Our university's field robotics club needs a small self-driving robot for maize rows, for this summer's contest and for lab classes afterwards. Just one. It drives between rows 75 cm apart and turns on the headland by itself, ideally in one forward sweep from the middle of one row to the middle of the next. Yellow golf balls on the soil play the weeds: it has to spot them and signal each one with light and sound. The agronomy group is building a 2.5 kg sprayer to hang on the back, with its own 12 V battery. The robot carries it and switches its left and right sides separately, 2 A in all. They'll copy whatever mounting you choose.

Keep everything rigid within 450 mm wide, 700 mm long and 650 mm high, and under 15 kg without the sprayer. It needs 45 mm of ground clearance, and a 20 mm clod under any one wheel mustn't cost it its drive. I'd like 2 m/s on firm soil and a steady 0.3 m/s beside the weeds. We already own two 8.4 V stick packs, 154 x 47 x 24 mm and 3.7 Ah each, so use those. I want 15 minutes per charge on firm soil, and pack changes without tools. A light shower shouldn't end a run. Anyone standing nearby must be able to stop it at once, and letting go of the stop mustn't start it again.

Money is middling: buy ordinary parts where you can, but don't cheapen what has to survive a field. A prototype shop for sheet metal and small machined parts will make it. Nobody will pay for moulds for a single robot, and students will assemble and repair it with hand tools.

The designer's answer:

**What the field asks**

I estimate 10.5 kg for the robot, so 13 kg with the sprayer, or 127.5 N.

- Rolling: I assume 0.11 of the weight on firm soil, 14 N, and up to 0.33 on loose soil, 42 N.
- Bumps: 3 g. I take the robot's own weight as shared evenly and the sprayer's centre as 80 mm behind its mounts, or about 480 mm behind the front axle. The rear axle then carries 51.5 + 24.5 × 480/330 = 87 N, so 261 N in a bump.
- Turning: the next row is 750 mm over, so a single sweep from middle to middle needs a 375 mm radius.

**Turning, ground contact and drive**

| Question | Option | Result |
|---|---|---|
| Turning | Front wheels steer | 82 + 330/tan 24.4° = 809 mm radius, a 1.62 m sweep |
| | Skid steering | Scrub asks 0.6 × 127.5 N × 0.165 m = 12.6 N m; 51 N of pull at 0.1375 m gives 7.0 N m |
| | **Both axles steer** | 82 + 165/tan 24.4° = 446 mm |
| Clods | Both axles fixed | A clod lifts one wheel, and its open differential spins |
| | Springs at each wheel | 20 mm of travel does not fit the 11 mm between tyres and body; the body must rise |
| | **Rear axle on a rocker** | One wheel can stand 24 mm out of plane, without springs |
| Power | One 540 motor | 10.5 N continuous, less than firm soil asks |
| | **Two 540 motors** | 21 N continuous |

**One gearbox for four wheels**

Both motors drive one first wheel. The spur steps are 17:51 and twice 17:35, and each axle has a 15:40 bevel pair: 33.9 in all. Shafts run from the gearbox to a differential in each axle.

- Continuous pull: 2 × 0.03 N m × 33.9 × 0.85 / 0.0825 m = 21 N.
- The speed controller limits both motors together to 35 A. That gives 0.146 N m × 33.9 × 0.85 / 0.0825 m = 51 N, for short spells in loose soil.
- Free speed is 16,000 / 33.9 = 472 rpm, or 4.1 m/s on 165 mm tyres.
- That would be 3.7 m/s on firm soil, so the speed controller's output is limited to 59%. It leaves 0.59 × 4.1 = 2.4 m/s without load, and 2.4 − 0.4 = 2.0 m/s on firm soil.

A ratio near 60 would still reach 2 m/s and would creep better. I give that up for a compact case whose largest coarse gear is 37 mm across.

**Steering against standing soil**

Each axle has one standard servo, a servo saver and two crossed tie rods. The rods start 17 mm beyond the middle, so the inner wheel turns 24.4° and the outer about 17° for 44° at the servo.

A rear wheel carrying 44 N asks 0.11 × 44 × 0.056 + 0.6 × 44 × 0.015 = 0.67 N m. The two kingpins turn 41.6° together, so the servo gives on average 0.67 × 41.6/44 = 0.63 N m. It is rated at 0.7 and peaks at 2. Loose soil, at 0.33, asks 1.1, so only for moments; to be tested under load.

**Three points under the body**

The front axle's struts go to the frame. The rear axle's go to a rocker that swings 5° each way, until its plates lie under a frame side. Four links locate each axle.

The worst case puts all 261 N on one rear wheel with the rocker on its stop. The frame side then takes 261 × 137.5/43.5 = 825 N and the pivot 825 − 261 = 564 N, leaving out the axle's own weight. That is 564/(6 × 6) = 16 MPa in the bronze bush, a little over the 14 MPa that I would allow. The rocker's sleeve must grow from 6 to 8 mm, with bush and washers to match, for 564/(8 × 6) = 12 MPa.

The wheel bearings sit 22.5 mm apart. The same 261 N at the tyre's middle puts 261 × 43.5/22.5 = 505 N on the outer one.

**Body and lookout**

Two 3 mm frame sides stand 84 mm apart, joined by bars and spacers. A folded tub on top holds the drive electronics. A deck over it holds the controllers, under clear covers.

Two welded hoops carry the sensor head. The lower camera's hood has its mouth 393 mm up and looks 33° down, so its axis meets the soil 393/tan 33° = 605 mm ahead of the mouth. The upper one, for weeds, meets it 492 mm ahead. Ten infrared range sensors and two flexible whiskers find the rows.

**How one robot gets made**

| Pieces | Material | Process | What it asks of the shape |
|---|---|---|---|
| Frame sides, tub, deck, hoods, brackets | Aluminium 5052-H32 | Laser, folding | Clinch nuts where screws meet thin sheet |
| Side panels, arches, front plate | Stainless 304, 1.5 mm | Laser; arches rolled | Arches welded to the panel edge |
| Hoops | Aluminium 6061-T4 tube | Mandrel bending | One 40 mm radius |
| Covers, bumper box | Acrylic, 3 mm | Laser, hot bending | Straight bends, cemented seams |
| Axle housings, axle tubes, gear case | Acetal | Milling | Bearing seats cut from the solid |
| Knuckles, motor plate | Aluminium 6061-T6 | Milling | Paired seats in one set-up |
| Bars, spacers, hubs | Aluminium 6061-T6 | Sawing, turning | Ends tapped where screws enter |
| Shafts, cups, differential cases | Steel 42CrMo4 | Turning | Steps that lead bearings onto their seats |
| First gear wheel, joint barrels | Phosphor bronze | Turning; wheel hobbed | Bronze runs on steel |
| Links, tie rods | Stainless 303 | Turning | M3 studs for bought ball ends |
| Rims, battery trays | PA12 | Powder printing | Ribs and pockets without a mould |
| Circuit boards | FR4 | Etched, populated | Shared layouts for the nodes |

Motors, servos, bevel gears, bearings, ball ends, tyres, sensors and switches are bought.

**Stopping, power and leads**

One pack feeds the drive and the other the electronics. The grounds stay separate, with optocouplers between them.

The stop button on the rear cover drops two relays. One opens the power relay's coil and the sprayer's circuit; the other cuts the control pulses. Each relay holds itself through a button contact, so twisting the button free restarts nothing until reset is pressed.

With the power merely cut, the robot would roll on for 1.9 m from 2 m/s. So a brake relay drops together with the power relay, and puts both motors on a 0.12 Ω resistor. At 2.4 m/s they give 4.9 V, and their windings add 0.088 Ω: 4.9/0.208 = 24 A, or 0.1 N m. The gears' friction helps, so the tyres brake with 0.1 × 33.9/(0.85 × 0.0825 m) = 48 N. That loads gears and shaft pins no more than the 51 N of drive.

The sprayer bolts to four M4 posts and plugs into a four-pin socket. The head's leads run down a 16 mm conduit. Spiral cords let the rear cover slide off while it is still plugged in.

**Building and mending it**

1. Close the gearbox, then build each axle. The bevel pinion goes in through a port with a rubber plug.
2. Join the frame sides round gearbox and rocker, then add axles and links.
3. Fit the tub, lower boards, deck and upper boards.
4. Add hoops, head, bumper, covers and wheels.
5. Strap in the packs. With the wheels straight, the tyres leave 165 mm between them for a 154 mm pack.

**Check against the brief**

| Target | Verdict |
|---|---|
| Rigid width 450 mm | Met: 381 mm straight, about 416 mm at full lock; the flexible whiskers span 470 mm |
| Length 700 mm, height 650 mm | Met without the sprayer: 609 mm, about 631 mm at full lock; 582 mm high. Behind its posts the sprayer has 700 − 361 − 237.5 = 101.5 mm; whether it counts must be asked |
| Under 15 kg | Estimated 10.5 kg; all the hardware may bring it to about 12. To be weighed |
| Clearance 45 mm | 51.5 mm under the axles on a hard floor; in soil, tyres that flatten and sink by more than 6.5 mm would miss it. To be tested |
| 20 mm clod | Met by geometry: 24 mm |
| One sweep, middle to middle | Missed: the sweep is 0.89 m, so it leaves and enters 71 mm off the middle; otherwise it must first swing 33° outward, as 2 × 446 × cos 33° = 748 mm. That is forward all the way, but takes 2 × 446 × sin 33° = 486 mm more headland; to be programmed and tested |
| 2 m/s | About 3.7 m/s by the motor's curve at 14 N, and 2.0 m/s with the output limited to 59%; to be tested |
| Steady 0.3 m/s | To be tested; the fast gearing is the weak spot. If it surges, the spur steps must be redrawn for a ratio near 60, and the speed controller's limits and the brake resistor matched to it |
| 15 minutes | 3.7 Ah / 10 A = 22 minutes on firm soil; to be tested |
| Packs without tools | Met: straps and plugs |
| Sprayer, 2.5 kg and two sides | Switched, through 5 A pins. Carrying isn't shown: a bump puts 3 × 24.5 N × 96 mm = 7.1 N m on the tub's 2 mm rear wall, whose bending has to be worked out; to be tested with the real one |
| Finding and signalling balls | Cameras, lamp and horn fitted; to be tested |
| Light shower | Missed: covers shed drips but are not sealed, so it needs a cloth. Covers, tub, bumper box and the conduit's upper end must get rubber seals at their seams and openings, then a run under a sprinkler. How the seals are seated and pressed, with covers that still slide off, has to be worked out. A dry run in full sun must show that the sealed electronics stay cool enough and the horn is still heard |
| Stop at once | Missed for reach: the button is 0.3 m up on the rear cover, too low and far for someone beside a moving robot. Everyone near it needs a hand-held radio stop that opens the same relays, also when its signal is lost. On firm soil, to be tested from top speed: the button cuts the power and brings in the brake, which pulls with 48/2.4 = 20 N for each m/s. With 14 N of rolling drag, or 14/20 = 0.7 m/s, the robot rolls on from 2 m/s for 13/20 × (2 − 0.7 × ln(1 + 2/0.7)) = 0.7 m, leaving out what wheels and motors store. Without brake it would be 2²/(2 × 0.11 × 9.81) = 1.9 m, and without the speed cap 3.7²/(2 × 0.11 × 9.81) = 6.3 m. On the lab's hard floor, missed at speed: with hardly any drag it can roll 13/20 × 2.4 = 1.6 m. Lab classes therefore run it at 0.6 m/s at most, for 13/20 × 0.6 = 0.4 m; to be tested too. That cap isn't set yet, nor agreed with the club. The brake fades with the speed and won't hold the robot on a slope; if the club has slopes, the drive needs a spring-applied brake |
| No restart when the stop is let go | Met by the circuit: it waits for the reset button |
| Middling cost | Not costed; prices must be asked before ordering |
| Hand tools | Enough for screws and plugs. Gear wheels, some bearings, pins and clinch nuts are pressed in, so the shop must fit them; how students renew them has to be worked out |

Other trade-offs:

- Loose soil exceeds the continuous pull, so the controller folds back if it lasts, and the robot stands still. Long stretches need stronger motors; whether the contest has any must be asked.
- If one axle takes all the drive, each propeller-shaft pin end bears 160 N on its cup. By my estimate the contact there begins to yield, so the cups must be hardened, and need grease and inspection.
- As the rear axle rolls, it turns its own pinion slightly and the tyres creep.

I have not yet put the seals, the radio stops, the 8 mm sleeve or the hardened cups into the model below. I won't release the robot without them, nor before the stop has been tested.

design.py (build123d, millimetres) builds the pieces and their assembly, and ends with product, the parts list, where each made piece names the folder of its shop programs. Its other words: bodies: what moves as one, the first standing still; joins: how the copies of a body hold; joints: a tree, each at 0 in the pose drawn; stops: copies that meet at the end of a range; loops: pins that close a linkage; couples: gears, screws, belts and cables; rolls: how it runs on the floor; cables: drawn only; order: each copy with the way it comes from, and how far; show: about six seconds of the product at work; along: threaded on before the wire is fixed; carries: the load of its use; yearly: how many are made in a year; spec: the ratings, loads, sizes and flows of such a product; drives: what moves each axis; tools: tool points with their payload. Part 1 of 5:

FILE: design.py
"""A four-wheel-drive, four-wheel-steer robot for maize rows. It drives toward -y; its left side is +x."""

import math
from functools import cache

from build123d import *


# ---------------------------------------------------------------- wheels
WHEELBASE, TRACK = 330, 275
TYRE_D, TYRE_W, TYRE_WALL = 165, 106, 3
AXLE_Y, AXLE_Z = WHEELBASE / 2, TYRE_D / 2
LUGS, LUG_TOP, LUG_ROOT, TYRE_SEAM = 22, 6, 10, (1, 0.8)
LUG_ROWS = [(0, AXLE_Z, 0), (16, 81.8, 9.5), (32, 80.5, 17), (45, 78, 21.5), (52, 73, 23)]  # across, radius, degrees round
CARCASS = [(0, 78), (28, 76.5), (47, 72.5), (TYRE_W / 2, 60), (51, 46), (46, 35)]  # across, radius, from crown to bead
RIM_D, RIM_W, RIM_WALL, RIM_LIP, RIM_WEB = 70, 92, 2.5, 2, 6
HUB_AF, HUB_L, HUB_SOCKET = 14, 10, 9  # 14 mm wheel hexagon; the rim's socket keeps the drive pin in

# ---------------------------------------------------------------- axle: x along it, y toward the gearbox
KINGPIN_X, KINGPIN_D, KINGPIN_L, KINGPIN_PILOT = 82, 4, 10, 4  # each kingpin's shoulder is sunk that far into the knuckle
BUSH_D, BUSH_PRESS = 6, 0.04
KNUCKLE_H, KNUCKLE_W, KNUCKLE_D, KNUCKLE_BORE, KNUCKLE_BACK, KNUCKLE_BOSS = 42, 24, 22, 18.5, 5.7, 11  # its back meets the carrier just past full lock
WHEEL_BEARING, PINION_BEARING = (8, 16, 5, 18, 1.1), (8, 19, 6, 22, 1.5)  # F688 and F698: bore, outside, width, flange and its width
WHEEL_SPAN, PINION_SPAN = (9.5, 37), (30, 56)  # over each pair of bearings: outboard of the kingpin; from the axle's middle
FLANGE_FLOAT, SHOULDER_D, SHIM = 0.1, 10.5, 0.5  # a seat is faced that much shorter than the room between its bearings' flanges, so that no pair is preloaded
SEAT_FIT = 0.01  # H7: every outer ring stands still, and slides in by hand up to its shoulder
KNUCKLE_SEAT = (WHEEL_SPAN[0] + WHEEL_BEARING[4], WHEEL_SPAN[1] - WHEEL_BEARING[4] - FLANGE_FLOAT)
ARM_X, ARM_Y, ARM_POST, ARM_POST_D, ARM_ROOT, ARM_H, ARM_THREAD = 72, -51, 15, 9, 20, 6, 11  # the tie rod's eye stands 6 clear of the tyre
BELL_D, BELL_BORE, BELL_MOUTH, BELL_DEPTH, BELL_L = 16, 11.4, 3.5, 10, 12
BELL_FLARE = 1.2  # the mouth clears the half shaft's neck at full lock
JOINT_BALL, BARREL_D, BARREL_L = 11, 6.5, 9
PIN_D, PIN_PRESS, DRIVE_PIN = 3, 0.02, (2, 14)
PIN_SEAT = PIN_D - PIN_PRESS
STUB_D, STUB_THREAD, STUB_END = WHEEL_BEARING[0], 4, 61
HUB_X = KINGPIN_X + WHEEL_SPAN[1]
DRIVE_PIN_X = HUB_X + 2
HALF_SHAFT_D, HALF_SHAFT_IN, HALF_SHAFT_STEP, HALF_SHAFT_COLLAR, FLAT = 8, 3, 22, (10, 2), 2
HOUSING_BORE, HOUSING_W, REGISTER_FIT = 54, 34, 0.04  # the tubes' spigots are that much under the bore
HOUSING_AF, HOUSING_FLATS, HOUSING_BACK = 62, (13, 18), 34.5  # an octagon: half the length of its upright and its level flats; the rear one stands further out
PORT_D, PORT_PLUG = 23, (26, 1.5, 3.5)  # opposite the pinion, to fit it, see the mesh and grease it; the plug's head, its height, and the shank's length
HOUSING_SCREWS = [(s * 31 * math.sin(math.radians(30)), t * 31 * math.cos(math.radians(30))) for s in (1, -1) for t in (1, -1)]
PINION_SEAT = (PINION_SPAN[0] + PINION_BEARING[4], PINION_SPAN[1] - PINION_BEARING[4] - FLANGE_FLOAT)
PINION_SHAFT_D, PINION_SHAFT_IN, PINION_FLAT, PINION_TOE, PINION_THREAD = PINION_BEARING[0], 22, 3.25, 19, 9
TUBE_FLANGE, TUBE_W, TUBE_H, TUBE_BORE, TUBE_R = 5, 22, 20, 10, 5.5
TUBE_ROOT, TUBE_NECK, CARRIER_X, EAR_END = (36, 17), (28, 30), (62, 71.4), 89  # where the root's taper ends, and its half height; where the neck ends, and its width
CROWN_M, CROWN_Z, BEVEL_PINION_Z, CROWN_FACE = 1.25, 40, 15, 7
DIFF_M, SIDE_GEAR_Z, SPIDER_Z, DIFF_FACE = 1, 18, 12, 3.5
DIFF_D, DIFF_BORE, DIFF_IN, DIFF_OUT, DIFF_SEAT, DIFF_SCREW_R = 34, 26, 11, 14, 15, 15
DIFF_FLOOR, DIFF_MOUTH, SIDE_GEAR_HUB, CROWN_BORE = 8.5, 9.5, 12, 20
SPIDER_PIN = (PIN_D, 12)
SERVO_Y, SERVO_Z, SAVER_Y, SAVER_ARM, SAVER_T, SAVER_SPACER = -26, 44, ARM_Y, 25, 4, 4
SAVER_CROSS = 17  # each tie rod starts that far beyond the middle, so that the inner wheel steers more than the outer
SERVO_CASE, SERVO_AXIS, SERVO_EARS, SERVO_HOLES = (40.4, 20, 10, 26.7), 10.1, (54.5, 2.5), (49.5, 10)  # standard servo
SERVO_SPLINE_D, SERVO_COLLAR, SERVO_SPLINE_TOP = 5.9, 11.6, 15.4
SERVO_MID = SERVO_CASE[0] / 2 - SERVO_AXIS
SERVO_SCREWS = [(SERVO_MID + s * SERVO_HOLES[0] / 2, t * SERVO_HOLES[1] / 2) for s in (1, -1) for t in (1, -1)]
SERVO_SWING = 44  # degrees each way, for 24.4 at the inner kingpin and 16.3 to 18 at the outer
PIVOT_W, BALL_END_L, ROD_D, ROD_STUD = 10, 21, 5, 9
LUG_X, LUG_Y, LUG_Z, LUG_HOLE = 45, 20, 18, 3.1
CHEEK_T, CHEEK_Y, LUG_EDGE = 5, (12, 25), 5  # each strut and lower link is bolted through between two cheeks
TOP_LUG = (12, 33, 26)
SERVO_POST, SERVO_GUSSET, HOUSING_R = (8, 10), (21, 35), 6.5  # the gusset under the posts clears the tubes' flanges

# ---------------------------------------------------------------- gearbox and propeller shafts
FINE_M, COARSE_M, PINION_Z, FIRST_WHEEL_Z, WHEEL_Z, GEAR_W, BACKLASH = 0.6, 1, 17, 51, 35, 8, 0.08
MOTOR_X, MOTOR_D, MOTOR_L, MOTOR_PILOT, MOTOR_SHAFT, MOTOR_SHAFT_L, MOTOR_HOLES = 19, 35.8, 50, 13, 3.175, 15, 25  # 540 motor
MOTOR_PINION_W, MOTOR_PINION_BORE, MOTOR_PINION_HUB, MOTOR_PINION_TIP, MOTOR_FLAT = 6, 3.2, (8.5, 4.5), 15.5, 1.2
STEP = COARSE_M * (PINION_Z + WHEEL_Z) / 2
LAY_Z = (AXLE_Z + 2 * STEP, AXLE_Z + STEP)
MOTOR_Z = LAY_Z[0] + math.sqrt((FINE_M * (PINION_Z + FIRST_WHEEL_Z) / 2) ** 2 - MOTOR_X ** 2)
MOTOR_TURN = math.atan2(MOTOR_Z - LAY_Z[0], MOTOR_X)  # keeps the motors' screws clear of the first wheel
SPUR_RATIO = FIRST_WHEEL_Z / PINION_Z * (WHEEL_Z / PINION_Z) ** 2
GEAR_ROOM, CASE_WALL, CASE_R, CASE_HEAD = 19, 7, 25, (121, 163)
CASE_POCKETS = [(0, AXLE_Z, 20), (0, LAY_Z[1], 20), (0, LAY_Z[0], 17.5), (MOTOR_X, MOTOR_Z, 8), (-MOTOR_X, MOTOR_Z, 8)]
GEAR_FLOAT = 0.2  # each shaft with its bearings has that much end room between case and plate, so that the case screws preload none
CASE_SEATS, CASE_SEAT_D, CASE_SEAT_L = [AXLE_Z, *LAY_Z], 13 + SEAT_FIT, 5 + GEAR_FLOAT / 2
MOTOR_SCREW_SINK = (6.5, 6)  # the motors' screws go in from outside, through case and plate
CASE_SCREWS = [(s * x, z) for s in (1, -1) for x, z in ((36.5, 157), (20.5, 95.5))]
CASE_DOWELS, CASE_DOWEL, DOWEL_HOLES = [(s * 36.5, 127) for s in (1, -1)], (PIN_D, 10), (7, 4)  # blind in case and plate
CASE_MOUNTS = [(-9, 127), (-9, 157)]
JOURNAL_D, BEARING_FIT, GEAR_SEAT, GEAR_PRESS, OUTPUT_L = 6, 0.006, 8, 0.04, 52
JOURNAL, SLIP = JOURNAL_D + BEARING_FIT, JOURNAL_D - 0.04  # in a bearing; in a cup or hub
CUP_D, CUP_L, CUP_BORE_L, CUP_SOCKET, CUP_SOCKET_L, CUP_SLOT = 13, 22, 9, 8, 11, 3.06
CROSS_PIN, CROSS_PIN_Z = (2.5, 12), 4.5  # tight in the cup, sliding in the shaft
CUP_Y, AXLE_CUP_Y, CUP_PIN_Z, PLUNGE = 17.5, PINION_SPAN[1], 17, 1.5
BUFFER = (JOURNAL_D, 5)  # a foam plug in each cup keeps the propeller shaft in the middle of its plunge
PROP_D, PROP_HEAD, PROP_PIN = 8, 4, (PIN_D, 12)
PROP_SPAN = AXLE_Y - AXLE_CUP_Y - CUP_Y - 2 * CUP_PIN_Z

# ---------------------------------------------------------------- frame
FRAME_IN, FRAME_T, FRAME_TOP, FRAME_RAIL, FRAME_KEEL = 42, 3, 176, 154, 55
FRAME_OUT = FRAME_IN + FRAME_T
BAR, BAR_HOLES, SPACER_D = 10, 28, 8
TOP_BARS, NOSE_BARS = (-208, -100, 100, 208), (95, 113)
STRUT_Z, LOWER_LINK_Y, UPPER_LINK_Y = 166, 30, 38
FLANK_SENSOR_Z = 86
# The robot is unsprung, and stands on three points: the front axle's struts go to the frame, the rear axle's to a rocker, so that this axle follows the ground
ROCKER_Y, ROCKER_SWING, ROCKER_T = AXLE_Y - LUG_Y, 5, 3  # degrees each way, until the rocker meets a frame side
ROCKER_HUB, ROCKER_KNEE, ROCKER_EDGE, ROCKER_STUD = 10, 34, 6, 20
ROCKER_BAR = (6, 2 * (FRAME_TOP - STRUT_Z))  # its top lies against the tub, which keeps it from turning
ROCKER_BUSH, ROCKER_WASHER = (10, 6, ROCKER_BAR[0]), (12, 6.4, 1.6)

# ---------------------------------------------------------------- body
BODY_X, BODY_Y, DECK_Z = 111, 221, 233
TUB_T, PANEL_T = 2, 1.5
TUB_X, FLOOR_Z, TUB_TOP = BODY_X - PANEL_T, FRAME_TOP + TUB_T, DECK_Z - TUB_T
PLATE_SHOULDER, PLATE_TONGUE, PLATE_WAIST, PLATE_SCREW_Z = 164, 133, (86, 59), 192
SKIRT_Z = 108
FRONT_ARCH, FRONT_ARCH_W, FRONT_ARCH_R = [(-BODY_Y, FRAME_TOP), (-105, FRAME_TOP), (-20, SKIRT_Z)], 18, 30
REAR_ARCH, REAR_ARCH_W, REAR_ARCH_R = [(BODY_Y, 185), (56, 185), (40, 98)], 20, 92
PANEL_SCREWS = [(60, 208), (200, 208)]
SPRAYER_Z, SPRAYER_POST_L = 205, 15
SPRAYER_POSTS = [(s * 97, SPRAYER_Z + t * 10) for s in (1, -1) for t in (-1, 1)]
POSTS, POST_AF, POST_STUD = [(s * 96, t * 205) for s in (1, -1) for t in (1, -1)], 8, 9
DECK_RIM, DECK_RIM_Y = 14, 212
DECK_WINDOWS = [(92, 52), (72, 88)]  # under the bridge and the weed controller, for lightness
DECK_STUDS = [(-82, -155), (-23, -202), (12, -202)]  # screws that stand up from the deck, with their nuts
COVER_X, COVER_T, COVER_R, ROOF_X = BODY_X - 0.5, 3, 4, 68
COVER_KNEE, COVER_EAVE, COVER_TOP = 276, 318, 358
EAVE_Y, ROOF_Y, TAIL_Z = -193, (-112, 73), 273
COVER_SCREWS, COVER_SCREW_Z = (-170, -75, 10, 190), 242
HOOP_D, HOOP_WALL, HOOP_R = 15, 1.5, 40
SLEEVE_D, SLEEVE_BORE, SLEEVE_L, SLEEVE_HOLE = 6, 4.2, HOOP_D - 0.1, 6.1  # a screw nips the tube and seats on its sleeve
HOOP_X, HOOP_TOP_X, HOOP_KNEE, HOOP_TOP = BODY_X + HOOP_D / 2, 87, 343, 574
REAR_HOOP = dict(z=188, foot=-30, top=-30, screws=(-205, -100))
FRONT_HOOP = dict(z=REAR_HOOP["z"] + HOOP_D + 0.2, foot=-127, top=REAR_HOOP["top"] - HOOP_D - 0.1, screws=(-205, -180))
HOOP_LEAN = math.degrees(math.atan2(FRONT_HOOP["top"] - FRONT_HOOP["foot"], HOOP_TOP - FRONT_HOOP["z"]))
CONDUIT_D, CONDUIT_BORE, CONDUIT_PITCH, CONDUIT_R = 16, 12, 3, 25
CONDUIT_X, CONDUIT_Y, CONDUIT_Z, CONDUIT_MOUTH, CONDUIT_TIE_Z = 88, -49, (311, 456), 42, (363, 419)
HOOP_TIE_Z, LEAD_TIES, LEAD_TIE_D = 420, [(74, -80, 412), (-66, -83, 399)], 5  # the range sensors' leads are tied in a loop under their hoods
STITCH_X, STITCH_L, STITCH_D, STITCH_DROP = 34, 36, 6, 5  # the welds under the top of the hoops
SEAM = (CONDUIT_Y - 0.25, CONDUIT_Y + 0.25)  # the covers part at the conduit, and slide off to front and rear
SEAM_LAP = (128, 16)  # a strip under the roof's seam keeps drips off the boards

# ---------------------------------------------------------------- bumper
BUMPER_X, BUMPER_NOSE_X, BUMPER_T = 147, 95, 1.5
BUMPER_Y = (-273, -342, -361)  # back, corners, nose; the back is set a little forward, to clear the tyres at full lock
BUMPER_Z = (87, 121.5)  # underside, top
BUMPER_GAP = BUMPER_Z[1] - BUMPER_Z[0] - 2 * BUMPER_T
BUMPER_POSTS, BUMPER_POST_D = [(0, -353), (30, -286), (-30, -286)], 6
BAYS, BAY_YAW, BAY_W, BAY_DEPTH, BAY_SCREWS, BAY_SENSOR_Z = [(60, -345), (114, -320)], 38, 50, 30, (9, 19), 24
BOX_X, BOX_Y, BOX_H, BOX_SCREWS = 62, (-343, -276), 38, [(50, -287), (-50, -287)]
BOX_HOLE, TRUNK_HOLE = (0, -292), (54, 104)
WHISKER_TIP, WHISKER_ROOT, WHISKER_Z, WHISKER_H, WHISKER_T = 235, 128, 104, 7, 0.5  # washers of its thickness keep the pad from crushing it
WHISKER_PAD, WHISKER_PAD_X, WHISKER_SCREWS = (14, 26, 4), 140, 7.5

# ---------------------------------------------------------------- sensor head
CROSSBAR, CROSSBAR_X, CROSSBAR_Z, HEAD_PITCH = 12, 88, 467, 20
CROSSBAR_Y = FRONT_HOOP["foot"] + (CROSSBAR_Z - FRONT_HOOP["z"]) * math.tan(math.radians(HOOP_LEAN))
BRACKET_T, BRACKET_SCREWS = 2, (-3, -32)  # along the hoop's leg, from the crossbar
ARM_T, SHELF_W = 3, 20  # fork, riser and shelves
HOOD_T, HOOD_FLOOR_T = 1, 1.5
LOWER_HOOD, LOWER_HOOD_AT, LOWER_PITCH = (72, 82, 75), (0, -147, 393), 33  # width, length, height; middle of the mouth
UPPER_HOOD, UPPER_HOOD_AT, UPPER_PITCH = (58, 50, 57), (0, -191, 475), 44
RANGE_HOOD, RANGE_HOOD_X, RANGE_HOOD_PIVOT, RANGE_HOOD_FLOOR = (50, 46, 47), 76, (38, -42), -19
RANGE_PANS, PAN_LIMIT, PAN_SLOT_R, RANGE_SENSOR_Z = (22, -12), 22, 22, 12
TILT_PIVOT, TILT_RANGE, FORK_SCREWS, FORK_W = 70, (-15, 5), 26, 22
TILT_CLAMPS = [(28, -90, 0), (15, -63, 2)]  # radius and angle from the pivot, and the degrees that each slot has to spare
RISER_W, RISER_FOOT = 23, (42, 52)
HOOD_LAP, HOOD_LAP_X, LAP_RIVETS, RIVET_D, RIVET_HOLE = 22, 23, (11, 36), 2, 2.1  # two strips are riveted along the lower hood's top
LOWER_STUDS, UPPER_STUDS, RANGE_STUD, RANGE_SIDE_STUD = [(29, 7)], [(0, 7), (0, 17)], (17, 7), (36, 4)  # screws in the hoods' floors, and one in a wall
CAMERA_BOARD, CAMERA_LEGS, CAMERA_HOLES, CAMERA_SPACER = (54, 44), 10, 22, 14
LIGHT_BOARD, LIGHT_HOLES, LIGHT_SPACER, LIGHT_Z = (30, 32), [(10, -11), (-10, -11)], 50, -16
SENSOR_BODY, SENSOR_HOLES, SENSOR_EAR = (29.5, 13, 13.5), 37, 1.5  # Sharp GP2 range sensors

# ---------------------------------------------------------------- electrics
PCB_T, PCB_HOLE = 1.6, 3.2
MAIN_BOARD, MAIN_HOLES, MAIN_SPACER = (100, 114), [(s * 45, t * 52) for s in (1, -1) for t in (1, -1)], 10
MAIN_BOARDS = [(-2, -155), (-50, 65)]
MODULE, MODULE_AT, MODULE_PINS, MODULE_ROWS, MODULE_LIFT = (92, 56), (2, -19), 30, 50.8, 8.5
SUPPLY_BOARD, SUPPLY_HOLES = (70, 50), [(s * 30, t * 20) for s in (1, -1) for t in (1, -1)]
NODE_BOARD, NODE_HOLES = (54, 36), [(22.5, 13.5), (-22.5, -13.5)]
POWER_BOARD, POWER_HOLES = (64, 46), [(s * 27, t * 18) for s in (1, -1) for t in (1, -1)]
SERVO_BOARD, SERVO_BOARD_HOLES = (48, 32), [(s * 19.5, s * 11.5) for s in (1, -1)]
STOP_BOARD, STOP_BOARD_HOLES = (60, 50), [(s * 25, t * 20) for s in (1, -1) for t in (1, -1)]
STANDOFF_L = 8
TUB_NODES, BOX_NODES = [(s * 73, y) for y in (0, 48) for s in (1, -1)], [(28.5, -320), (-28.5, -320)]
LOWER_SUPPLY, UPPER_SUPPLY, POWER_STAGE = (0, 25), (62, 150), (66, 70)
SPRAYER_STAGE, SERVO_BOARD_AT = (-62, 168), (0, 74)  # in the tub
STOP_BOARD_AT = (34, 17)  # behind the bridge, where the rear cover uncovers it first
# Where the plugs stand on each board
MAIN_PLUGS = dict(power=(-40, 32), bus=(-24, 48), onward=(-6, 40), camera=(-6, 48), outputs=(22, 48), serial=(43, 24), gyro=(-24, 20), display=(20, 20))
SUPPLY_PLUGS = dict(inlet=(-29, 0), out1=(-16, -19), out2=(0, -19), out3=(16, -19))
NODE_PLUGS = dict(bus=(-21, 5), onward=(-20, 14), inlet=(23.5, -10.5), digital=(-1, 14), a=(-8, -13), b=(3, -13), c=(14, -13))
POWER_PLUGS = dict(inlet=(-26, 0), signals=(0, 18), lamp=(-14, -17), horn=(0, -17), relay=(14, -17), pulses=(27, -3), feed=(27, 9), stop=(16, 18))
SERVO_PLUGS = dict(inlet=(-18, 3), pulses=(2, 11), front=(3, -8), rear=(10, -8), speed=(17, -8))
STOP_PLUGS = dict(power=(11, 20), button=(-8, 20), controller=(10, -20), display=(-8, -20), sprayer=(-24.5, 6), reset=(-25.5, -7))
GYRO_PLUGS, LIGHT_PLUGS = dict(lead=(15, 0)), dict(lead=(0, 11))
BRIDGE, BRIDGE_AT, BRIDGE_LEGS, BRIDGE_HOLES = (132, 78, 30), (-16, -53), 16, [(s * 55, t * 28) for s in (1, -1) for t in (1, -1)]
BRIDGE_SCREWS, BRIDGE_SCREW_Z = (-61, -37, 10), 22  # along the top of its front, over the vents
ANTENNA_AT, ANTENNA_D, ANTENNA_TOP = (66, -86), 9, 340
GYRO_PLATE, GYRO_AT, GYRO_BOARD, GYRO_SCREWS, GYRO_SCREW_Z = (44, 54, 1.5), (-28, -89), (38, 28), 15, 11
SERIAL_AT, SERIAL_Z, SERIAL_BRACKET, SERIAL_HOLES = (71, -178), 14, (38, 22, 22), 25  # DE-9
DISPLAY, DISPLAY_WINDOW, DISPLAY_HOLES = (86, 56, 14), (66, 42), [(s * 39, t * 22) for s in (1, -1) for t in (1, -1)]
PACK, PACK_X = (154, 47, 24), 83.5  # seven sub-C cells in a stick; the packs hang under the floor, behind the skirts
TRAY_T, TRAY_WALL, TRAY_PLAY, TRAY_DEPTH, TRAY_SCREWS = 4, 1.6, 0.4, 18, 60
PACK_PAD, PAD_SQUEEZE, STRAP_W, STRAP_T, STRAP_AT = (140, 22, 3), 1, 20, 1.5, 35
PACK_DROP = TRAY_T + PACK_PAD[2] - PAD_SQUEEZE
CONNECTOR_AT, CONNECTOR_BODY, CONNECTOR_FLANGE, CONNECTOR_HOLES = (-62, 131), (21, 10.5, 12), (40, 16, 3), 32  # XT90 panel socket in the frame's side
CONNECTOR_SHROUD, PLUG_NOSE, PLUG_L = 8, (18.5, 8), 14
FUSE_AT, FUSE_BODY, FUSE_EAR = (-82, 152), (30, 22, 12), 16  # inside the frame's side
GROMMET_HOLE, GROMMET_BORE, SMALL_HOLE = 16, 12, 12  # a lead's plug passes the bare hole, and the slit grommet goes round the lead
BAY_HOLE_Z, REAR_HOLE_Z, RIBBON_Z, LOWER_HOLES = 10.3, 163, 2, [(0, 0), (24, -20)]
FLOOR_HOLES, DECK_HOLES = [(22, -121), (20, 121), (-22, 121), (24, -42), (-24, -42)], [(78, 20), (-80, -120), (-30, 138)]
SWITCHES_Y, SOCKET_Y, SWITCH_Z, SWITCH_D = (84, 111, 138), 165, 208, 12  # both main switches and the reset button, on the right side, over the rear arch and clear of the sprayer
STOP_AT = (25, 72)  # on the rear cover, below the display
STOP_D, STOP_THREAD, STOP_COLLAR, STOP_HEAD, STOP_RISE, STOP_TRAVEL = 16, 9.5, (20, 5), (30, 14), 27, 4
STOP_NUT, STOP_PANEL, STOP_DEPTH, STOP_BLOCK, STOP_TAB = (20, 4), 2, 28, (8.8, 17.8), (2.8, 0.5, 6)
STOP_COIL, DISPLAY_COIL = (11, 7), (8, 9)  # radius and turns of the spiral cords that let the rear cover slide off
REAR_SENSORS_X, REAR_SENSOR_Z = (26, -26), 149
CONTROLLER_AT, REGULATOR_AT, RELAY_AT, COIL_FUSE_AT = (74, 135), (-64, 118), (0, 160), (0, 194)
BRAKE_RELAY_AT, BRAKE_RESISTOR_AT = (48, 188), (80, 182)
LAMP_AT, HORN_AT = (-8, 168), (-60, 165)

INSERT = (4, 6)  # M3 heat-set inserts in the axle housings
LEAD_IN = 0.3
CLEAR = {2: 2.4, 3: 3.4, 4: 4.5, 5: 5.5}  # clearance holes; a hole at a screw's own size is tapped
X, Y, Z = Vector(1, 0, 0), Vector(0, 1, 0), Vector(0, 0, 1)
UP = (Align.CENTER, Align.CENTER, Align.MIN)
DOWN = (Align.CENTER, Align.CENTER, Align.MAX)


# ================================================================ features
def at(point, z=Z, x=None):
    """A place whose z axis points along z."""
    return Location(Plane(origin=point, z_dir=z) if x is None else Plane(origin=point, x_dir=x, z_dir=z))


def polar(r, degrees):
    return r * math.cos(math.radians(degrees)), r * math.sin(math.radians(degrees))


def rod(start, along, d, length, mode=Mode.ADD):
    with Locations(at(start, along)):
        Cylinder(d / 2, length, align=UP, mode=mode)


def bore(start, along, d, depth):
    rod(start, along, d, depth, Mode.SUBTRACT)


def seat(start, along, d, depth, lead_in=LEAD_IN):
    """A bore with a lead-in chamfer."""
    bore(start, along, d, depth)
    with Locations(at(start, along)):
        Cone(d / 2 + lead_in, d / 2, lead_in, align=UP, mode=Mode.SUBTRACT)


def block(xs, ys, zs, mode=Mode.ADD):
    with Locations((sum(xs) / 2, sum(ys) / 2, sum(zs) / 2)):
        Box(*(abs(b - a) for a, b in (xs, ys, zs)), mode=mode)


def outline(points):
    """A closed outline. A third number rounds that corner."""
    with BuildSketch() as sketch:
        with BuildLine():
            Polyline(*[p[:2] for p in points], close=True)
        make_face()
        for p in points:
            if len(p) > 2:
                fillet(sketch.vertices().sort_by_distance((*p[:2], 0))[0], p[2])
    face = sketch.face()
    return face if face.normal_at().Z > 0 else -face


def prism(plane, points, amount, mode=Mode.ADD):
    extrude(plane * outline(points), amount, dir=plane.z_dir, mode=mode)


def stepped(steps, start=0, edge=0.3):
    """The (radius, z) line of a shaft from its (diameter, length) steps. Both ends are chamfered, and a taper leads up to each seat."""
    line, z, sizes = [], start, [0, *(d for d, _ in steps), 0]
    for before, (d, length), after in zip(sizes, steps, sizes[2:]):
        line += [(d / 2, z + 0.5 * (0 < before - d < 0.3)), (d / 2, z + length - 0.5 * (0 < after - d < 0.3))]
        z += length
    (r0, z0), (r1, z1) = line[0], line[-1]
    return [(r0 - edge, z0), (r0, z0 + edge), *line[1:-1], (r1, z1 - edge), (r1 - edge, z1)]


def turned(line, mode=Mode.ADD):
    """Revolves a (radius, z) line about z. A third number makes the piece up to that point an arc of that radius."""
    line = [(0, line[0][1]), *line, (0, line[-1][1])]
    with BuildSketch(Plane.XZ) as section:
        with BuildLine():
            for a, b in zip(line, line[1:] + line[:1]):
                if len(b) > 2:
                    RadiusArc(a[:2], b[:2], -b[2])
                elif a[:2] != b:
                    Line(a[:2], b)
        make_face()
    revolve(section.sketch, Axis.Z, mode=mode)


def folded(plane, rows, t, r):
    """A strip of thickness t, bent to inside radius r at its corners (u, v, w0, w1). u and v lie in the plane, the strip
    reaches from w0 to w1 along the plane's normal, and the sheet lies to the left of the way that the corners run."""
    points = [Vector(u, v) for u, v, *_ in rows]
    ways = [(b - a).normalized() for a, b in zip(points, points[1:])]
    turns = [0, *(math.atan2(round(a.cross(b).Z, 12), a.dot(b)) for a, b in zip(ways, ways[1:])), 0]
    radii = [r + t if turn > 0 else -r for turn in turns]
    backs = [radius * math.tan(turn / 2) for radius, turn in zip(radii, turns)]
    for k, way in enumerate(ways):
        a, b, left = points[k] + way * backs[k], points[k + 1] - way * backs[k + 1], Z.cross(way)
        corners = [a + Z * rows[k][2], b + Z * rows[k + 1][2], b + Z * rows[k + 1][3], a + Z * rows[k][3]]
        add(plane * Solid.extrude(Face(Wire.make_polygon(corners)), left * t))
        if turn := turns[k + 1]:
            end = Face(Wire.make_polygon([corners[1], corners[2], corners[2] + left * t, corners[1] + left * t]))
            add(plane * Solid.revolve(end, abs(math.degrees(turn)), Axis(b + left * radii[k + 1], Z * math.copysign(1, turn))))


def arc_slot(plane, centre, r, angles, width, depth):
    """A curved slot for a clamp screw of M3, which meets its ends at those angles."""
    play = math.degrees((width - 3) / 2 / r)
    with BuildSketch(plane) as slot:
        with BuildLine(mode=Mode.PRIVATE) as path:
            CenterArc(centre, r, angles[0] + play, angles[1] - angles[0] - 2 * play)
        SlotArc(path.edge(), width)
    extrude(slot.sketch, depth, dir=plane.z_dir, mode=Mode.SUBTRACT)


def flank(m, z, radii):
    """Half the angle that a gap between involute teeth of 20 degrees spans at each radius."""
    base, involute = m * z / 2 * math.cos(math.radians(20)), lambda a: math.tan(a) - a
    return [math.pi / 2 / z + BACKLASH / (m * z) - involute(math.radians(20)) + involute(math.acos(min(base / r, 1))) for r in radii]


def spur_teeth(m, z, start, width):
    """Cuts the gaps of a spur gear about z, with a tooth on +x."""
    root, tip, base = m * (z / 2 - 1.25), m * (z / 2 + 1.2), m * z / 2 * math.cos(math.radians(20))
    low = max(root, base)
    radii = [root, low, (low + tip) / 2, tip]
    sides = [[polar(r, s * math.degrees(a)) for r, a in zip(radii, flank(m, z, radii))] for s in (1, -1)]
    with BuildSketch(mode=Mode.PRIVATE) as gap:
        with BuildLine():
            for side in sides:
                ThreePointArc(*side[1:])
                if low > root:
                    Line(*side[:2])
            Line(sides[0][0], sides[1][0])
            Line(sides[0][-1], sides[1][-1])
        make_face()
    cutter = Solid.extrude(gap.face(), Z * width)
    add([Pos(0, 0, start) * Rot(0, 0, (k + 0.5) * 360 / z) * cutter for k in range(z)], mode=Mode.SUBTRACT)


def bevel_gear(m, z, mate, face, back, front=None):
    """A straight bevel gear whose apex is the origin, with a tooth on +x. back: the (radius, z) line on from its heel."""
    cone, length = math.atan2(z, mate), m * math.hypot(z, mate) / 2
    along, out, toe = Vector(math.sin(cone), 0, math.cos(cone)), Vector(math.cos(cone), 0, -math.sin(cone)), 1 - face / length
    rim = [(along * length + out * h * m) * f for h, f in ((-1.6, toe), (0.9, toe), (0.9, 1), (-1.6, 1))]
    rim = [(p.X, p.Z) for p in rim]
    turned([*(front or []), *rim, *back])
    pitch = length * math.tan(cone)
    radii = [pitch + h * m for h in (-1.25, 0, 1.1)]
    halves = [a + 0.05 * m / pitch for a in flank(m, 2 * pitch / m, radii)]
    sides = [[along * length + out * (r * math.cos(a) - pitch) + Y * s * r * math.sin(a) for r, a in zip(radii, halves)] for s in (1, -1)]
    wires = [Wire([*(Edge.make_three_point_arc(*(p * f for p in side)) for side in sides),
                   *(Edge.make_line(sides[0][k] * f, sides[1][k] * f) for k in (0, 2))]) for f in (toe - 0.01, 1.01)]
    cutter = Solid.make_loft(wires, ruled=True)
    add([Rot(0, 0, (k + 0.5) * 360 / z) * cutter for k in range(z)], mode=Mode.SUBTRACT)


ACROSS, ALONG = Plane.XZ, Plane.YZ  # (x, z) with the normal toward the front; (y, z) with the normal toward the left


# ================================================================ standard parts
CLINCH = {3: (4.2, 6.3, 1.5), 4: (5.4, 7.9, 2), 5: (6.4, 8.7, 2)}  # shank, body, height
PITCH = {2: 0.4, 3: 0.5, 4: 0.7, 5: 0.8}
KEY = {2: 1.5, 3: 2, 4: 2.5, 5: 3}


def hexagon(z, af, height, mode=Mode.ADD):
    with BuildSketch(Plane.XY.offset(z)) as section:
        RegularPolygon(af / 2, 6, major_radius=False)
    extrude(section.sketch, height, mode=mode)


@cache
def button_screw(d, length):  # ISO 7380
    with BuildPart() as screw:
        turned([(d / 2 - 0.3, -length), (d / 2, 0.3 - length), (d / 2, 0), (0.95 * d, 0), (0.95 * d, 0.08 * d), (0.42 * d, 0.55 * d, 1.1 * d)])
        hexagon(0.55 * d, KEY[d], -0.35 * d, Mode.SUBTRACT)
    return screw.part


@cache
def cap_screw(d, length):  # ISO 4762
    head = {2: 3.8, 3: 5.5}[d]
    with BuildPart() as screw:
        turned(stepped([(d, length), (head, d)], -length, 0.2))
        hexagon(d, {2: 1.5, 3: 2.5}[d], -0.5 * d, Mode.SUBTRACT)
    return screw.part


SUNK_HEAD = (8.96, 2.48)


def make_toe_screw():  # ISO 10642 M4 x 10; a nylon patch locks its thread, since the drive runs both ways
    with BuildPart() as screw:
        turned([(1.7, -10), (2, -9.7), (2, -SUNK_HEAD[1]), (SUNK_HEAD[0] / 2, 0)])
        hexagon(0, KEY[4], -1.5, Mode.SUBTRACT)
    return screw.part


def make_set_screw():  # ISO 4026 M3 x 3
    with BuildPart() as screw:
        turned(stepped([(3, 3)], -3))
        hexagon(0, 1.5, -1.2, Mode.SUBTRACT)
    return screw.part


def make_plate_screw():
    with BuildPart() as screw:
        turned(stepped([(5, 8), (12, 4)], -8, 0.6))
    return screw.part


@cache
def lock_nut(d):  # ISO 10511
    af = {3: 5.5, 4: 7}[d]
    with BuildPart() as nut:
        hexagon(0, af, 0.8 * d)
        Cylinder(0.47 * af, d + 1, align=UP)
        bore((0, 0, 0), Z, d, d + 1)
    return nut.part


@cache
def ring(outside, inside, height):  # washers and spacer sleeves
    with BuildPart() as part:
        Cylinder(outside / 2, height, align=UP)
        bore((0, 0, 0), Z, inside, height)
    return part.part


@cache
def clinch_nut(d):
    shank, body, height = CLINCH[d]
    with BuildPart() as nut:
        Cylinder(body / 2, height, align=UP)
        Cylinder(shank / 2, 0.9, align=DOWN)
        bore((0, 0, height), -Z, d, height + 0.9)
    return nut.part


@cache
def dowel(d, length):  # ISO 8734
    with BuildPart() as pin:
        turned(stepped([(d, length)], 0, 0.1 * d))
    return pin.part


@cache
def inner_ring(d, outside, width=5):
    return ring(d + 0.32 * (outside - d), d, width)


@cache
def outer_ring(d, outside, width=5, flange=0, flange_w=0):
    race = 0.16 * (outside - d)
    with BuildPart() as part:
        Cylinder(outside / 2, width, align=UP)
        if flange:
            Cylinder(flange / 2, flange_w, align=UP)
        bore((0, 0, 0), Z, d + 2 * race + 0.1, width)
        for z in (0, width - 0.3):  # the shields lie below the faces
            bore((0, 0, z), Z, outside - 2 * race, 0.3)
    return part.part


def make_lap_rivet():
    grip, r, head = 2 * HOOD_T, RIVET_D / 2, 0.9 * RIVET_D
    with BuildPart() as rivet:
        turned([(0.8 * RIVET_D, -grip - 0.5 * RIVET_D), (0.8 * RIVET_D, -grip), (r, -grip), (r, 0), (head, 0), (0.3, 0.6 * RIVET_D, RIVET_D)])
    return rivet.part


def make_insert():
    with BuildPart() as insert:
        Cylinder(INSERT[0] / 2, INSERT[1], align=DOWN)
        bore((0, 0, 0), -Z, 3, INSERT[1])
    return insert.part


def make_kingpin():
    with BuildPart() as screw:
        turned(stepped([(3, 5.5), (2.2, 1.5), (KINGPIN_D - 0.02, KINGPIN_L), (7, 3)], -7))
        hexagon(KINGPIN_L + 3, 2, -1.5, Mode.SUBTRACT)
    return screw.part


def make_ball_end():
    """The eye lies about z, and the shank points along x."""
    with BuildPart() as end:
        Cylinder(6, 4.5)
        rod((5, 0, 0), X, 6.5, BALL_END_L - 5)
        Sphere(4, mode=Mode.SUBTRACT)
        bore((BALL_END_L, 0, 0), -X, 3, ROD_STUD + 2)
    return end.part


def make_pivot_ball():
    with BuildPart() as ball:
        turned([(2.4, -PIVOT_W / 2), (2.4, -3.2), (2.4, 3.2, 4), (2.4, PIVOT_W / 2)])
        bore((0, 0, -PIVOT_W / 2), Z, 3.05, PIVOT_W)
    return ball.part


def make_motor():
    with BuildPart() as can:
        turned(stepped([(MOTOR_PILOT, 3), (MOTOR_D - 1, 7), (MOTOR_D, MOTOR_L - 7), (MOTOR_PILOT, 4.5)], -MOTOR_L - 3))
        bore((0, 0, -6), Z, MOTOR_SHAFT + 0.04, 11)
        for s in (1, -1):
            bore((s * MOTOR_HOLES / 2, 0, 0), -Z, 3, 6)
            block((s * 11.6, s * 12), (-1.8, 1.8), (-MOTOR_L - 6, -MOTOR_L))  # terminals
            block((-6, 6), (s * 16, s * 18), (-18, -6), Mode.SUBTRACT)  # cooling windows
    return can.part


def make_motor_shaft():
    with BuildPart() as shaft:
        turned(stepped([(MOTOR_SHAFT, MOTOR_SHAFT_L + 5.5)], -5.5, 0.2))
        block((MOTOR_FLAT, MOTOR_SHAFT), (-MOTOR_SHAFT, MOTOR_SHAFT), (5, MOTOR_SHAFT_L), Mode.SUBTRACT)
    return shaft.part


def make_servo():
    length, width, above, below = SERVO_CASE
    with BuildPart() as case:
        block((SERVO_AXIS - length, SERVO_AXIS), (-width / 2, width / 2), (-below, above))
        fillet(case.edges().filter_by(Axis.Z), 1)
        with Locations((-SERVO_MID, 0, 0)):
            Box(SERVO_EARS[0], width, SERVO_EARS[1], align=UP)
        rod((0, 0, above), Z, 13, SERVO_COLLAR - above)
        bore((0, 0, SERVO_COLLAR), -Z, SERVO_SPLINE_D + 0.1, 3)
        for x, y in SERVO_SCREWS:
            bore((-x, y, 0), Z, 4.4, SERVO_EARS[1])
    return case.part


def make_servo_output():
    with BuildPart() as output:
        rod((0, 0, SERVO_COLLAR - 3), Z, SERVO_SPLINE_D, SERVO_SPLINE_TOP - SERVO_COLLAR + 3)  # 25-tooth spline
        bore((0, 0, SERVO_SPLINE_TOP), -Z, 3, 6.2)
    return output.part


SAVER_Z, SAVER_HUB, SAVER_SEAT = SERVO_Y - SAVER_Y - SAVER_T / 2, 12, 18
SAVER_WAIST = 14  # the arm is narrow so far out, where the outer tie rod passes it at full lock
# Where each tie rod's spacer stands: the two lie on opposite faces of the arm, so that the rods pass each other
SAVER_FACES = [at((SAVER_CROSS, SAVER_ARM, SAVER_Z), -Z), at((-SAVER_CROSS, SAVER_ARM, SAVER_Z + SAVER_T), Z)]


def make_servo_saver():
    x, y = SAVER_CROSS + 4.5, SAVER_ARM + 4.5
    with BuildPart() as saver:
        prism(Plane.XY.offset(SAVER_Z), [(6, 0), (6, SAVER_WAIST, 4), (x, y - 7, 4), (x, y, 4), (-x, y, 4), (-x, y - 7, 4), (-6, SAVER_WAIST, 4), (-6, 0)], SAVER_T)
        rod((0, 0, SAVER_HUB), Z, 15, SAVER_Z + SAVER_T - SAVER_HUB)  # holds the spring and its cams
        bore((0, 0, SERVO_SPLINE_TOP), -Z, SERVO_SPLINE_D, 4)
        bore((0, 0, SAVER_HUB), Z, CLEAR[3], 9)
        bore((0, 0, SAVER_SEAT), Z, 7, SAVER_Z + SAVER_T - SAVER_SEAT)
        for s in (1, -1):
            bore((s * SAVER_CROSS, SAVER_ARM, SAVER_Z), Z, 3, SAVER_T)
    return saver.part


# ================================================================ wheels, about z
def carcass(inset):
    """The tyre's section as a curve, that far inside its skin."""
    half = [(r - inset * (r > 60), z - inset * (z > 30)) for z, r in CARCASS]
    return [(r, -z) for r, z in reversed(half[1:])] + half


def tyre_body(inset, mode=Mode.ADD):
    points = carcass(inset)
    with BuildSketch(Plane.XZ) as section:
        with BuildLine():
            Spline(*points)
            Line(points[0], points[-1])
        make_face()
    revolve(section.sketch, Axis.Z, mode=mode)


def tyre_lug(side):
    wires = []
    for z, r, turn in LUG_ROWS:
        foot = (r - 6, z) if z < 40 else (r - 6, z - 1.5) if z < 50 else (r - 8, z - 1)
        corners = [(r, -LUG_TOP / 2, z), (r, LUG_TOP / 2, z), (foot[0], LUG_ROOT / 2, foot[1]), (foot[0], -LUG_ROOT / 2, foot[1])]
        wires.append(Wire.make_polygon([Vector(math.sqrt(a * a - b * b), b, side * c).rotate(Axis.Z, -turn) for a, b, c in corners]))
    return Solid.make_loft(wires)


def make_tyre():
    with BuildPart() as tyre:
        tyre_body(0)
        for side, stagger in ((1, 0), (-1, 0.5)):
            lug = tyre_lug(side)
            add([Rot(0, 0, (k + stagger) * 360 / LUGS) * lug for k in range(LUGS)])
        Cylinder(CARCASS[0][1] + TYRE_SEAM[1], TYRE_SEAM[0])  # the mould's parting line
        tyre_body(TYRE_WALL, Mode.SUBTRACT)
    return tyre.part


def make_tyre_foam():
    with BuildPart() as foam:
        tyre_body(TYRE_WALL + 0.1)
    return foam.part


RIM_WEB_Z = HUB_X + HUB_L - TRACK / 2

def make_rim():
    with BuildPart() as rim:
        turned(stepped([(RIM_D + 2, RIM_LIP), (RIM_D, RIM_W), (RIM_D + 6, RIM_LIP)], -RIM_W / 2 - RIM_LIP, 0.5))
        bore((0, 0, RIM_WEB_Z + 2), -Z, RIM_D - 2 * RIM_WALL, RIM_W)
        bore((0, 0, RIM_WEB_Z + RIM_WEB), Z, RIM_D - 2 * RIM_WALL, RIM_W)
        rod((0, 0, RIM_WEB_Z + RIM_WEB), -Z, 24, RIM_WEB + HUB_SOCKET)
        with PolarLocations(21.5, 6):
            with Locations((0, 0, RIM_WEB_Z + 2)):
                Box(23, 2.5, 5, align=DOWN)  # ribs
        with PolarLocations(23, 6, 30):
            Cylinder(5, RIM_W, mode=Mode.SUBTRACT)
        hexagon(RIM_WEB_Z, HUB_AF + 0.2, -HUB_SOCKET, Mode.SUBTRACT)
        bore((0, 0, RIM_WEB_Z), Z, 4.3, RIM_WEB)
    return rim.part


HUB = stepped([(SHOULDER_D, 0.6), (HUB_AF * 1.16, HUB_L - 0.6)], 0, 0.2)[:-2] + [(HUB_AF * 0.58, HUB_L - 0.7), (HUB_AF / 2 - 0.1, HUB_L)]
HUB_SLOT = (DRIVE_PIN[0] + 0.1, DRIVE_PIN_X - HUB_X + DRIVE_PIN[0] / 2 + 0.5)  # the hub seats on the bearing, not on the pin


def make_hub():
    with BuildPart() as hub:
        turned(HUB)
        hexagon(0, HUB_AF, HUB_L, Mode.INTERSECT)
        seat((0, 0, 0), Z, STUB_D, HUB_L)
        Box(HUB_SLOT[0], 2 * HUB_AF, HUB_SLOT[1], align=UP, mode=Mode.SUBTRACT)
    return hub.part


# ================================================================ axle
STUB_SHANK = HUB_X + HUB_L - 0.5 - KINGPIN_X
# The wheel nut clamps rim, hub, both inner rings and the spacer between them against the shoulder
STUB = stepped([(BELL_D, BELL_L), (SHOULDER_D, WHEEL_SPAN[0] + BELL_MOUTH - BELL_L), (STUB_D - 0.01, WHEEL_SPAN[1] - WHEEL_SPAN[0]),
                (STUB_D - 0.04, HUB_L - 0.5), (2.9, 2), (STUB_THREAD, STUB_END - STUB_SHANK - 2)], -BELL_MOUTH, 0.5)
BEARING_SPACER_L, BEARING_SPACER_BORE = WHEEL_SPAN[1] - WHEEL_SPAN[0] - 2 * WHEEL_BEARING[2], STUB_D + 0.1
BEARING_SPACER = stepped([(SHOULDER_D, BEARING_SPACER_L)], 0, 0.1)


def make_bearing_spacer():
    with BuildPart() as spacer:
        turned(BEARING_SPACER)
        seat((0, 0, 0), Z, BEARING_SPACER_BORE, BEARING_SPACER_L)
    return spacer.part


def make_stub_axle():
    """Its origin is the middle of the universal joint."""
    with BuildPart() as stub:
        turned(STUB)
        seat((0, 0, -BELL_MOUTH), Z, BELL_BORE, BELL_DEPTH, BELL_FLARE)
        for z, d in ((0, PIN_SEAT), (DRIVE_PIN_X - KINGPIN_X, DRIVE_PIN[0])):
            bore((0, -BELL_D, z), Y, d, 2 * BELL_D)
    return stub.part


SHANK_D, SHAFT_SEAT = HALF_SHAFT_D - 0.2, (CARRIER_X[1] - 6, CARRIER_X[1])
BALL_NECK, BALL_TIP = math.sqrt(JOINT_BALL ** 2 - SHANK_D ** 2) / 2, 4.5
HALF_SHAFT = [*stepped([(SLIP, HALF_SHAFT_STEP - HALF_SHAFT_IN), (SHANK_D, SHAFT_SEAT[0] - HALF_SHAFT_STEP),
                        (HALF_SHAFT_D + BEARING_FIT, SHAFT_SEAT[1] - SHAFT_SEAT[0]), HALF_SHAFT_COLLAR, (SHANK_D, 1)], HALF_SHAFT_IN)[:-2],
              (SHANK_D / 2, KINGPIN_X - BALL_NECK), (JOINT_BALL / 2, KINGPIN_X, JOINT_BALL / 2),
              (math.sqrt(JOINT_BALL ** 2 / 4 - BALL_TIP ** 2), KINGPIN_X + BALL_TIP, JOINT_BALL / 2)]
BALL_SLOT = (PIN_D + 1, KINGPIN_X - 3.8)


def make_half_shaft():
    with BuildPart() as shaft:
        turned(HALF_SHAFT)
        block((FLAT, JOURNAL_D), (-JOURNAL_D, JOURNAL_D), (0, DIFF_IN + 0.5), Mode.SUBTRACT)  # drives in the side gear
        bore((-JOINT_BALL, 0, KINGPIN_X), X, BARREL_D, 2 * JOINT_BALL)
        with Locations((0, 0, BALL_SLOT[1])):
            Box(BALL_SLOT[0], 2 * JOINT_BALL, JOINT_BALL, align=UP, mode=Mode.SUBTRACT)  # the pin swings in this
    return shaft.part


BARREL = stepped([(BARREL_D - 0.05, BARREL_L)], -BARREL_L / 2)


def make_joint_barrel():
    with BuildPart() as barrel:
        turned(BARREL)
        bore((-BARREL_D, 0, 0), X, PIN_D + 0.05, 2 * BARREL_D)
    return barrel.part


KINGPIN_Z = KNUCKLE_H / 2 - KINGPIN_PILOT
EAR_Z = (KNUCKLE_H / 2 + 0.2, KINGPIN_Z + KINGPIN_L - 0.2)
ARM_END = (ARM_X - KINGPIN_X, ARM_Y)
FLANGE_X = (HOUSING_W / 2, HOUSING_W / 2 + TUBE_FLANGE)
CHEEK_X, CHEEK_Z = (LUG_X - CHEEK_T, LUG_X + PIVOT_W + CHEEK_T), LUG_Z + LUG_EDGE
SERVO_POSTS = sorted({u for u, v in SERVO_SCREWS})
SERVO_MOUNT_X = (SERVO_POSTS[0] - SERVO_POST[0] / 2, SERVO_POSTS[1] + SERVO_POST[0] / 2)
SERVO_BAY_X, SERVO_BAY_Z = (SERVO_MOUNT_X[0] + SERVO_POST[0], SERVO_MOUNT_X[1] - SERVO_POST[0]), (SERVO_Z - SERVO_CASE[1] / 2 - 0.2, SERVO_Z + SERVO_CASE[1] / 2)
HOUSING_HOLES = [*(((s * HOUSING_W / 2, *place), -s * X, HOUSING_W / 2) for s in (1, -1) for place in HOUSING_SCREWS),
                 *(((u, SERVO_Y, SERVO_Z + v), Y, SERVO_POST[1]) for u, v in SERVO_SCREWS)]
TUBE_SEATS = [((DIFF_SEAT, 0, 0), X, 19 + SEAT_FIT, 5 + SHIM), ((CARRIER_X[1], 0, 0), -X, 16 + SEAT_FIT, 5)]  # 6800 and 688 bearings
SEAT_RELIEF = (2.5, 0.5)  # clears the inner ring


def both_halves(half):
    """An outline that is symmetric about its first axis."""
    return half + [(u, -v, *rest) for u, v, *rest in reversed(half)]


def knuckle_arm():
    """The steering arm from above, with the knuckle's body."""
    (x, y), back, side = ARM_END, KNUCKLE_BACK, KNUCKLE_W / 2
    return [(back, side), (-back, side), (-back, -side), (x - 6.5, y - 5, ARM_POST_D / 2), (x + 4, y - 5, ARM_POST_D / 2), (back, -ARM_ROOT)]


def make_knuckle():
    """Its origin is on the kingpin, with the stub axle along x. Turned over, it serves the other side."""
    with BuildPart() as knuckle:
        Box(2 * KNUCKLE_BACK, KNUCKLE_W, KNUCKLE_W)
        rod((0, 0, 0), X, KNUCKLE_D, KNUCKLE_SEAT[1])
        Cylinder(KNUCKLE_BOSS / 2, KNUCKLE_H)
        prism(Plane.XY.offset(-ARM_H / 2), knuckle_arm(), ARM_H)
        rod((*ARM_END, -ARM_POST), Z, ARM_POST_D, 2 * ARM_POST)
        bore((-KNUCKLE_BACK, 0, 0), X, KNUCKLE_BORE, KNUCKLE_BACK + KNUCKLE_SEAT[0])
        for x, inward in zip(KNUCKLE_SEAT, (X, -X)):
            seat((x, 0, 0), inward, WHEEL_BEARING[1] + SEAT_FIT, KNUCKLE_SEAT[1] - KNUCKLE_SEAT[0])
        for s in (1, -1):
            seat((0, 0, s * KNUCKLE_H / 2), -s * Z, KINGPIN_D, KINGPIN_PILOT)
            bore((0, 0, 0), s * Z, 3, KINGPIN_Z)
            bore((*ARM_END, s * ARM_POST), -s * Z, 3, ARM_THREAD)
    return knuckle.part


def octagon(back=HOUSING_AF / 2):
    """The (y, z) outline of the tubes' flanges; with its rear flat further out, that of the housing."""
    (upright, level), half = HOUSING_FLATS, HOUSING_AF / 2
    return both_halves([(back, upright), (level, half), (-level, half), (-half, upright)])


def tube_profile():
    """The (x, z) outline of beam, carrier and ears."""
    (x0, x1), z, foot = FLANGE_X, TUBE_H / 2, TUBE_ROOT[1] + TUBE_R
    return both_halves([(x0, foot), (x1, foot), (x1, TUBE_ROOT[1], TUBE_R), (TUBE_ROOT[0], z, TUBE_R), (CARRIER_X[0], z, TUBE_R), (CARRIER_X[0], EAR_Z[1]),
                        (EAR_END, EAR_Z[1]), (EAR_END, EAR_Z[0]), (CARRIER_X[1], EAR_Z[0], TUBE_R)])


def make_axle_tube():
    with BuildPart() as tube:
        prism(ACROSS.offset(-TUBE_NECK[1] / 2), tube_profile(), TUBE_NECK[1])
        for s, xs in ((-1, (TUBE_NECK[0], EAR_END)), (1, (TUBE_NECK[0], CHEEK_X[0])), (1, (LUG_X, LUG_X + PIVOT_W)), (1, (CHEEK_X[1], EAR_END))):
            block(xs, (s * TUBE_W / 2, s * TUBE_NECK[1]), (-HOUSING_AF, HOUSING_AF), Mode.SUBTRACT)
        prism(ALONG.offset(FLANGE_X[0]), octagon(), TUBE_FLANGE)
        rod((DIFF_SEAT, 0, 0), X, HOUSING_BORE - REGISTER_FIT, FLANGE_X[0] - DIFF_SEAT)  # spigot
        for x in (CHEEK_X[0], CHEEK_X[1] - CHEEK_T):
            block((x, x + CHEEK_T), CHEEK_Y, (-CHEEK_Z, CHEEK_Z))
        for place in HOUSING_SCREWS:
            bore((FLANGE_X[0], *place), X, CLEAR[3], TUBE_FLANGE)
        bore((DIFF_SEAT, 0, 0), X, TUBE_BORE, CARRIER_X[1] - DIFF_SEAT)
        for start, along, d, depth in TUBE_SEATS:
            seat(start, along, d, depth)
            bore(start, along, round(d) - SEAT_RELIEF[0], depth + SEAT_RELIEF[1])
        for s in (1, -1):
            bore((CHEEK_X[0], LUG_Y, s * LUG_Z), X, LUG_HOLE, CHEEK_X[1] - CHEEK_X[0])
            seat((KINGPIN_X, 0, s * EAR_Z[1]), -s * Z, BUSH_D - BUSH_PRESS, EAR_Z[1] - EAR_Z[0])
    return tube.part


def servo_mount():
    """The (y, z) outline of the servo's posts and the gusset that joins them."""
    front, rear = SERVO_Y, SERVO_Y + SERVO_POST[1]
    return [(front, SERVO_GUSSET[0]), (rear, SERVO_GUSSET[1]), (rear, SERVO_BAY_Z[1]), (front, SERVO_BAY_Z[1])]


def housing_ring():
    """The (y, z) outline of the housing between the tubes."""
    corners, (_, _, rear, front) = octagon(HOUSING_BACK), servo_mount()
    (y0, z0), (y1, z1) = corners[2:4]
    foot = (front[0], z0 + (z1 - z0) * (front[0] - y0) / (y1 - y0), HOUSING_R)
    return [*corners[:2], (rear[0], z0, HOUSING_R), rear, front, foot, *corners[3:]]


def housing_nose():
    """The (y, z) outline of the pinion's nose, and of the upper links' lug on it."""
    (upright, level), top, lug = HOUSING_FLATS, HOUSING_AF / 2, TOP_LUG[1] + LUG_EDGE
    return [(level, -top), (HOUSING_BACK, -upright, HOUSING_R), (PINION_SEAT[1], -upright), (PINION_SEAT[1], upright), (lug, upright, HOUSING_R), (lug, top, LUG_EDGE), (level, top)]


def make_axle_housing():
    x, front = HOUSING_W / 2, -HOUSING_AF / 2
    with BuildPart() as housing:
        prism(ALONG.offset(-x), housing_ring(), HOUSING_W)
        prism(ALONG.offset(-TOP_LUG[0]), housing_nose(), 2 * TOP_LUG[0])
        prism(ALONG.offset(SERVO_MOUNT_X[0]), servo_mount(), SERVO_MOUNT_X[1] - SERVO_MOUNT_X[0])
        block(SERVO_BAY_X, (front, 0), SERVO_BAY_Z, Mode.SUBTRACT)
        for s in (1, -1):
            seat((s * x, 0, 0), -s * X, HOUSING_BORE, x)
        seat((0, front, 0), Y, PORT_D, PINION_SEAT[0] - front)
        for y, inward in zip(PINION_SEAT, (Y, -Y)):
            seat((0, y, 0), inward, PINION_BEARING[1] + SEAT_FIT, PINION_SEAT[1] - PINION_SEAT[0])
        bore((-TOP_LUG[0], *TOP_LUG[1:]), X, LUG_HOLE, 2 * TOP_LUG[0])
        for start, along, depth in HOUSING_HOLES:
            bore(start, along, *INSERT)
            bore(start, along, CLEAR[3], depth)
    return housing.part


def make_port_plug():
    head, height, length = PORT_PLUG
    with BuildPart() as plug:
        turned(stepped([(PORT_D + 0.4, length), (head, height)], -length, 0.5))
        bore((0, 0, -length), Z, PORT_D - 5, length)
    return plug.part


# A shim in each tube's seat, behind the outer ring, and one behind the pinion set the bevel gears' mesh; they are picked at assembly and drawn at 0.5
DIFF_SHIM, PINION_SHIM = (18.8, 16), (14, PINION_SHAFT_D + 0.05)
DIFF_HUB = [(9.4, DIFF_OUT), (9.4, DIFF_SEAT - 0.5), (6.4, DIFF_SEAT - 0.5), (6.4, DIFF_SEAT), (5 + BEARING_FIT / 2, DIFF_SEAT), (5 + BEARING_FIT / 2, DIFF_SEAT + 4.7), (4.7, DIFF_SEAT + 5)]
DIFF_CASE = [(DIFF_D / 2 - 0.3, -DIFF_MOUTH), (DIFF_D / 2, 0.3 - DIFF_MOUTH), (DIFF_D / 2, DIFF_OUT - 0.5), (DIFF_D / 2 - 0.5, DIFF_OUT), *DIFF_HUB]
DIFF_LID = [*stepped([(DIFF_BORE - 0.04, DIFF_MOUTH - DIFF_FLOOR), (DIFF_D, DIFF_IN - DIFF_MOUTH), (CROWN_BORE - 0.03, DIFF_OUT - DIFF_IN)], DIFF_FLOOR), *DIFF_HUB]
SPIDERS, SIDE_GEAR_SEAT = (0, 120, 240), SIDE_GEAR_HUB + 0.1
DIFF_SCREWS, DIFF_SCREW_SEAT = [polar(DIFF_SCREW_R, a + 60) for a in SPIDERS], DIFF_IN + 1.3
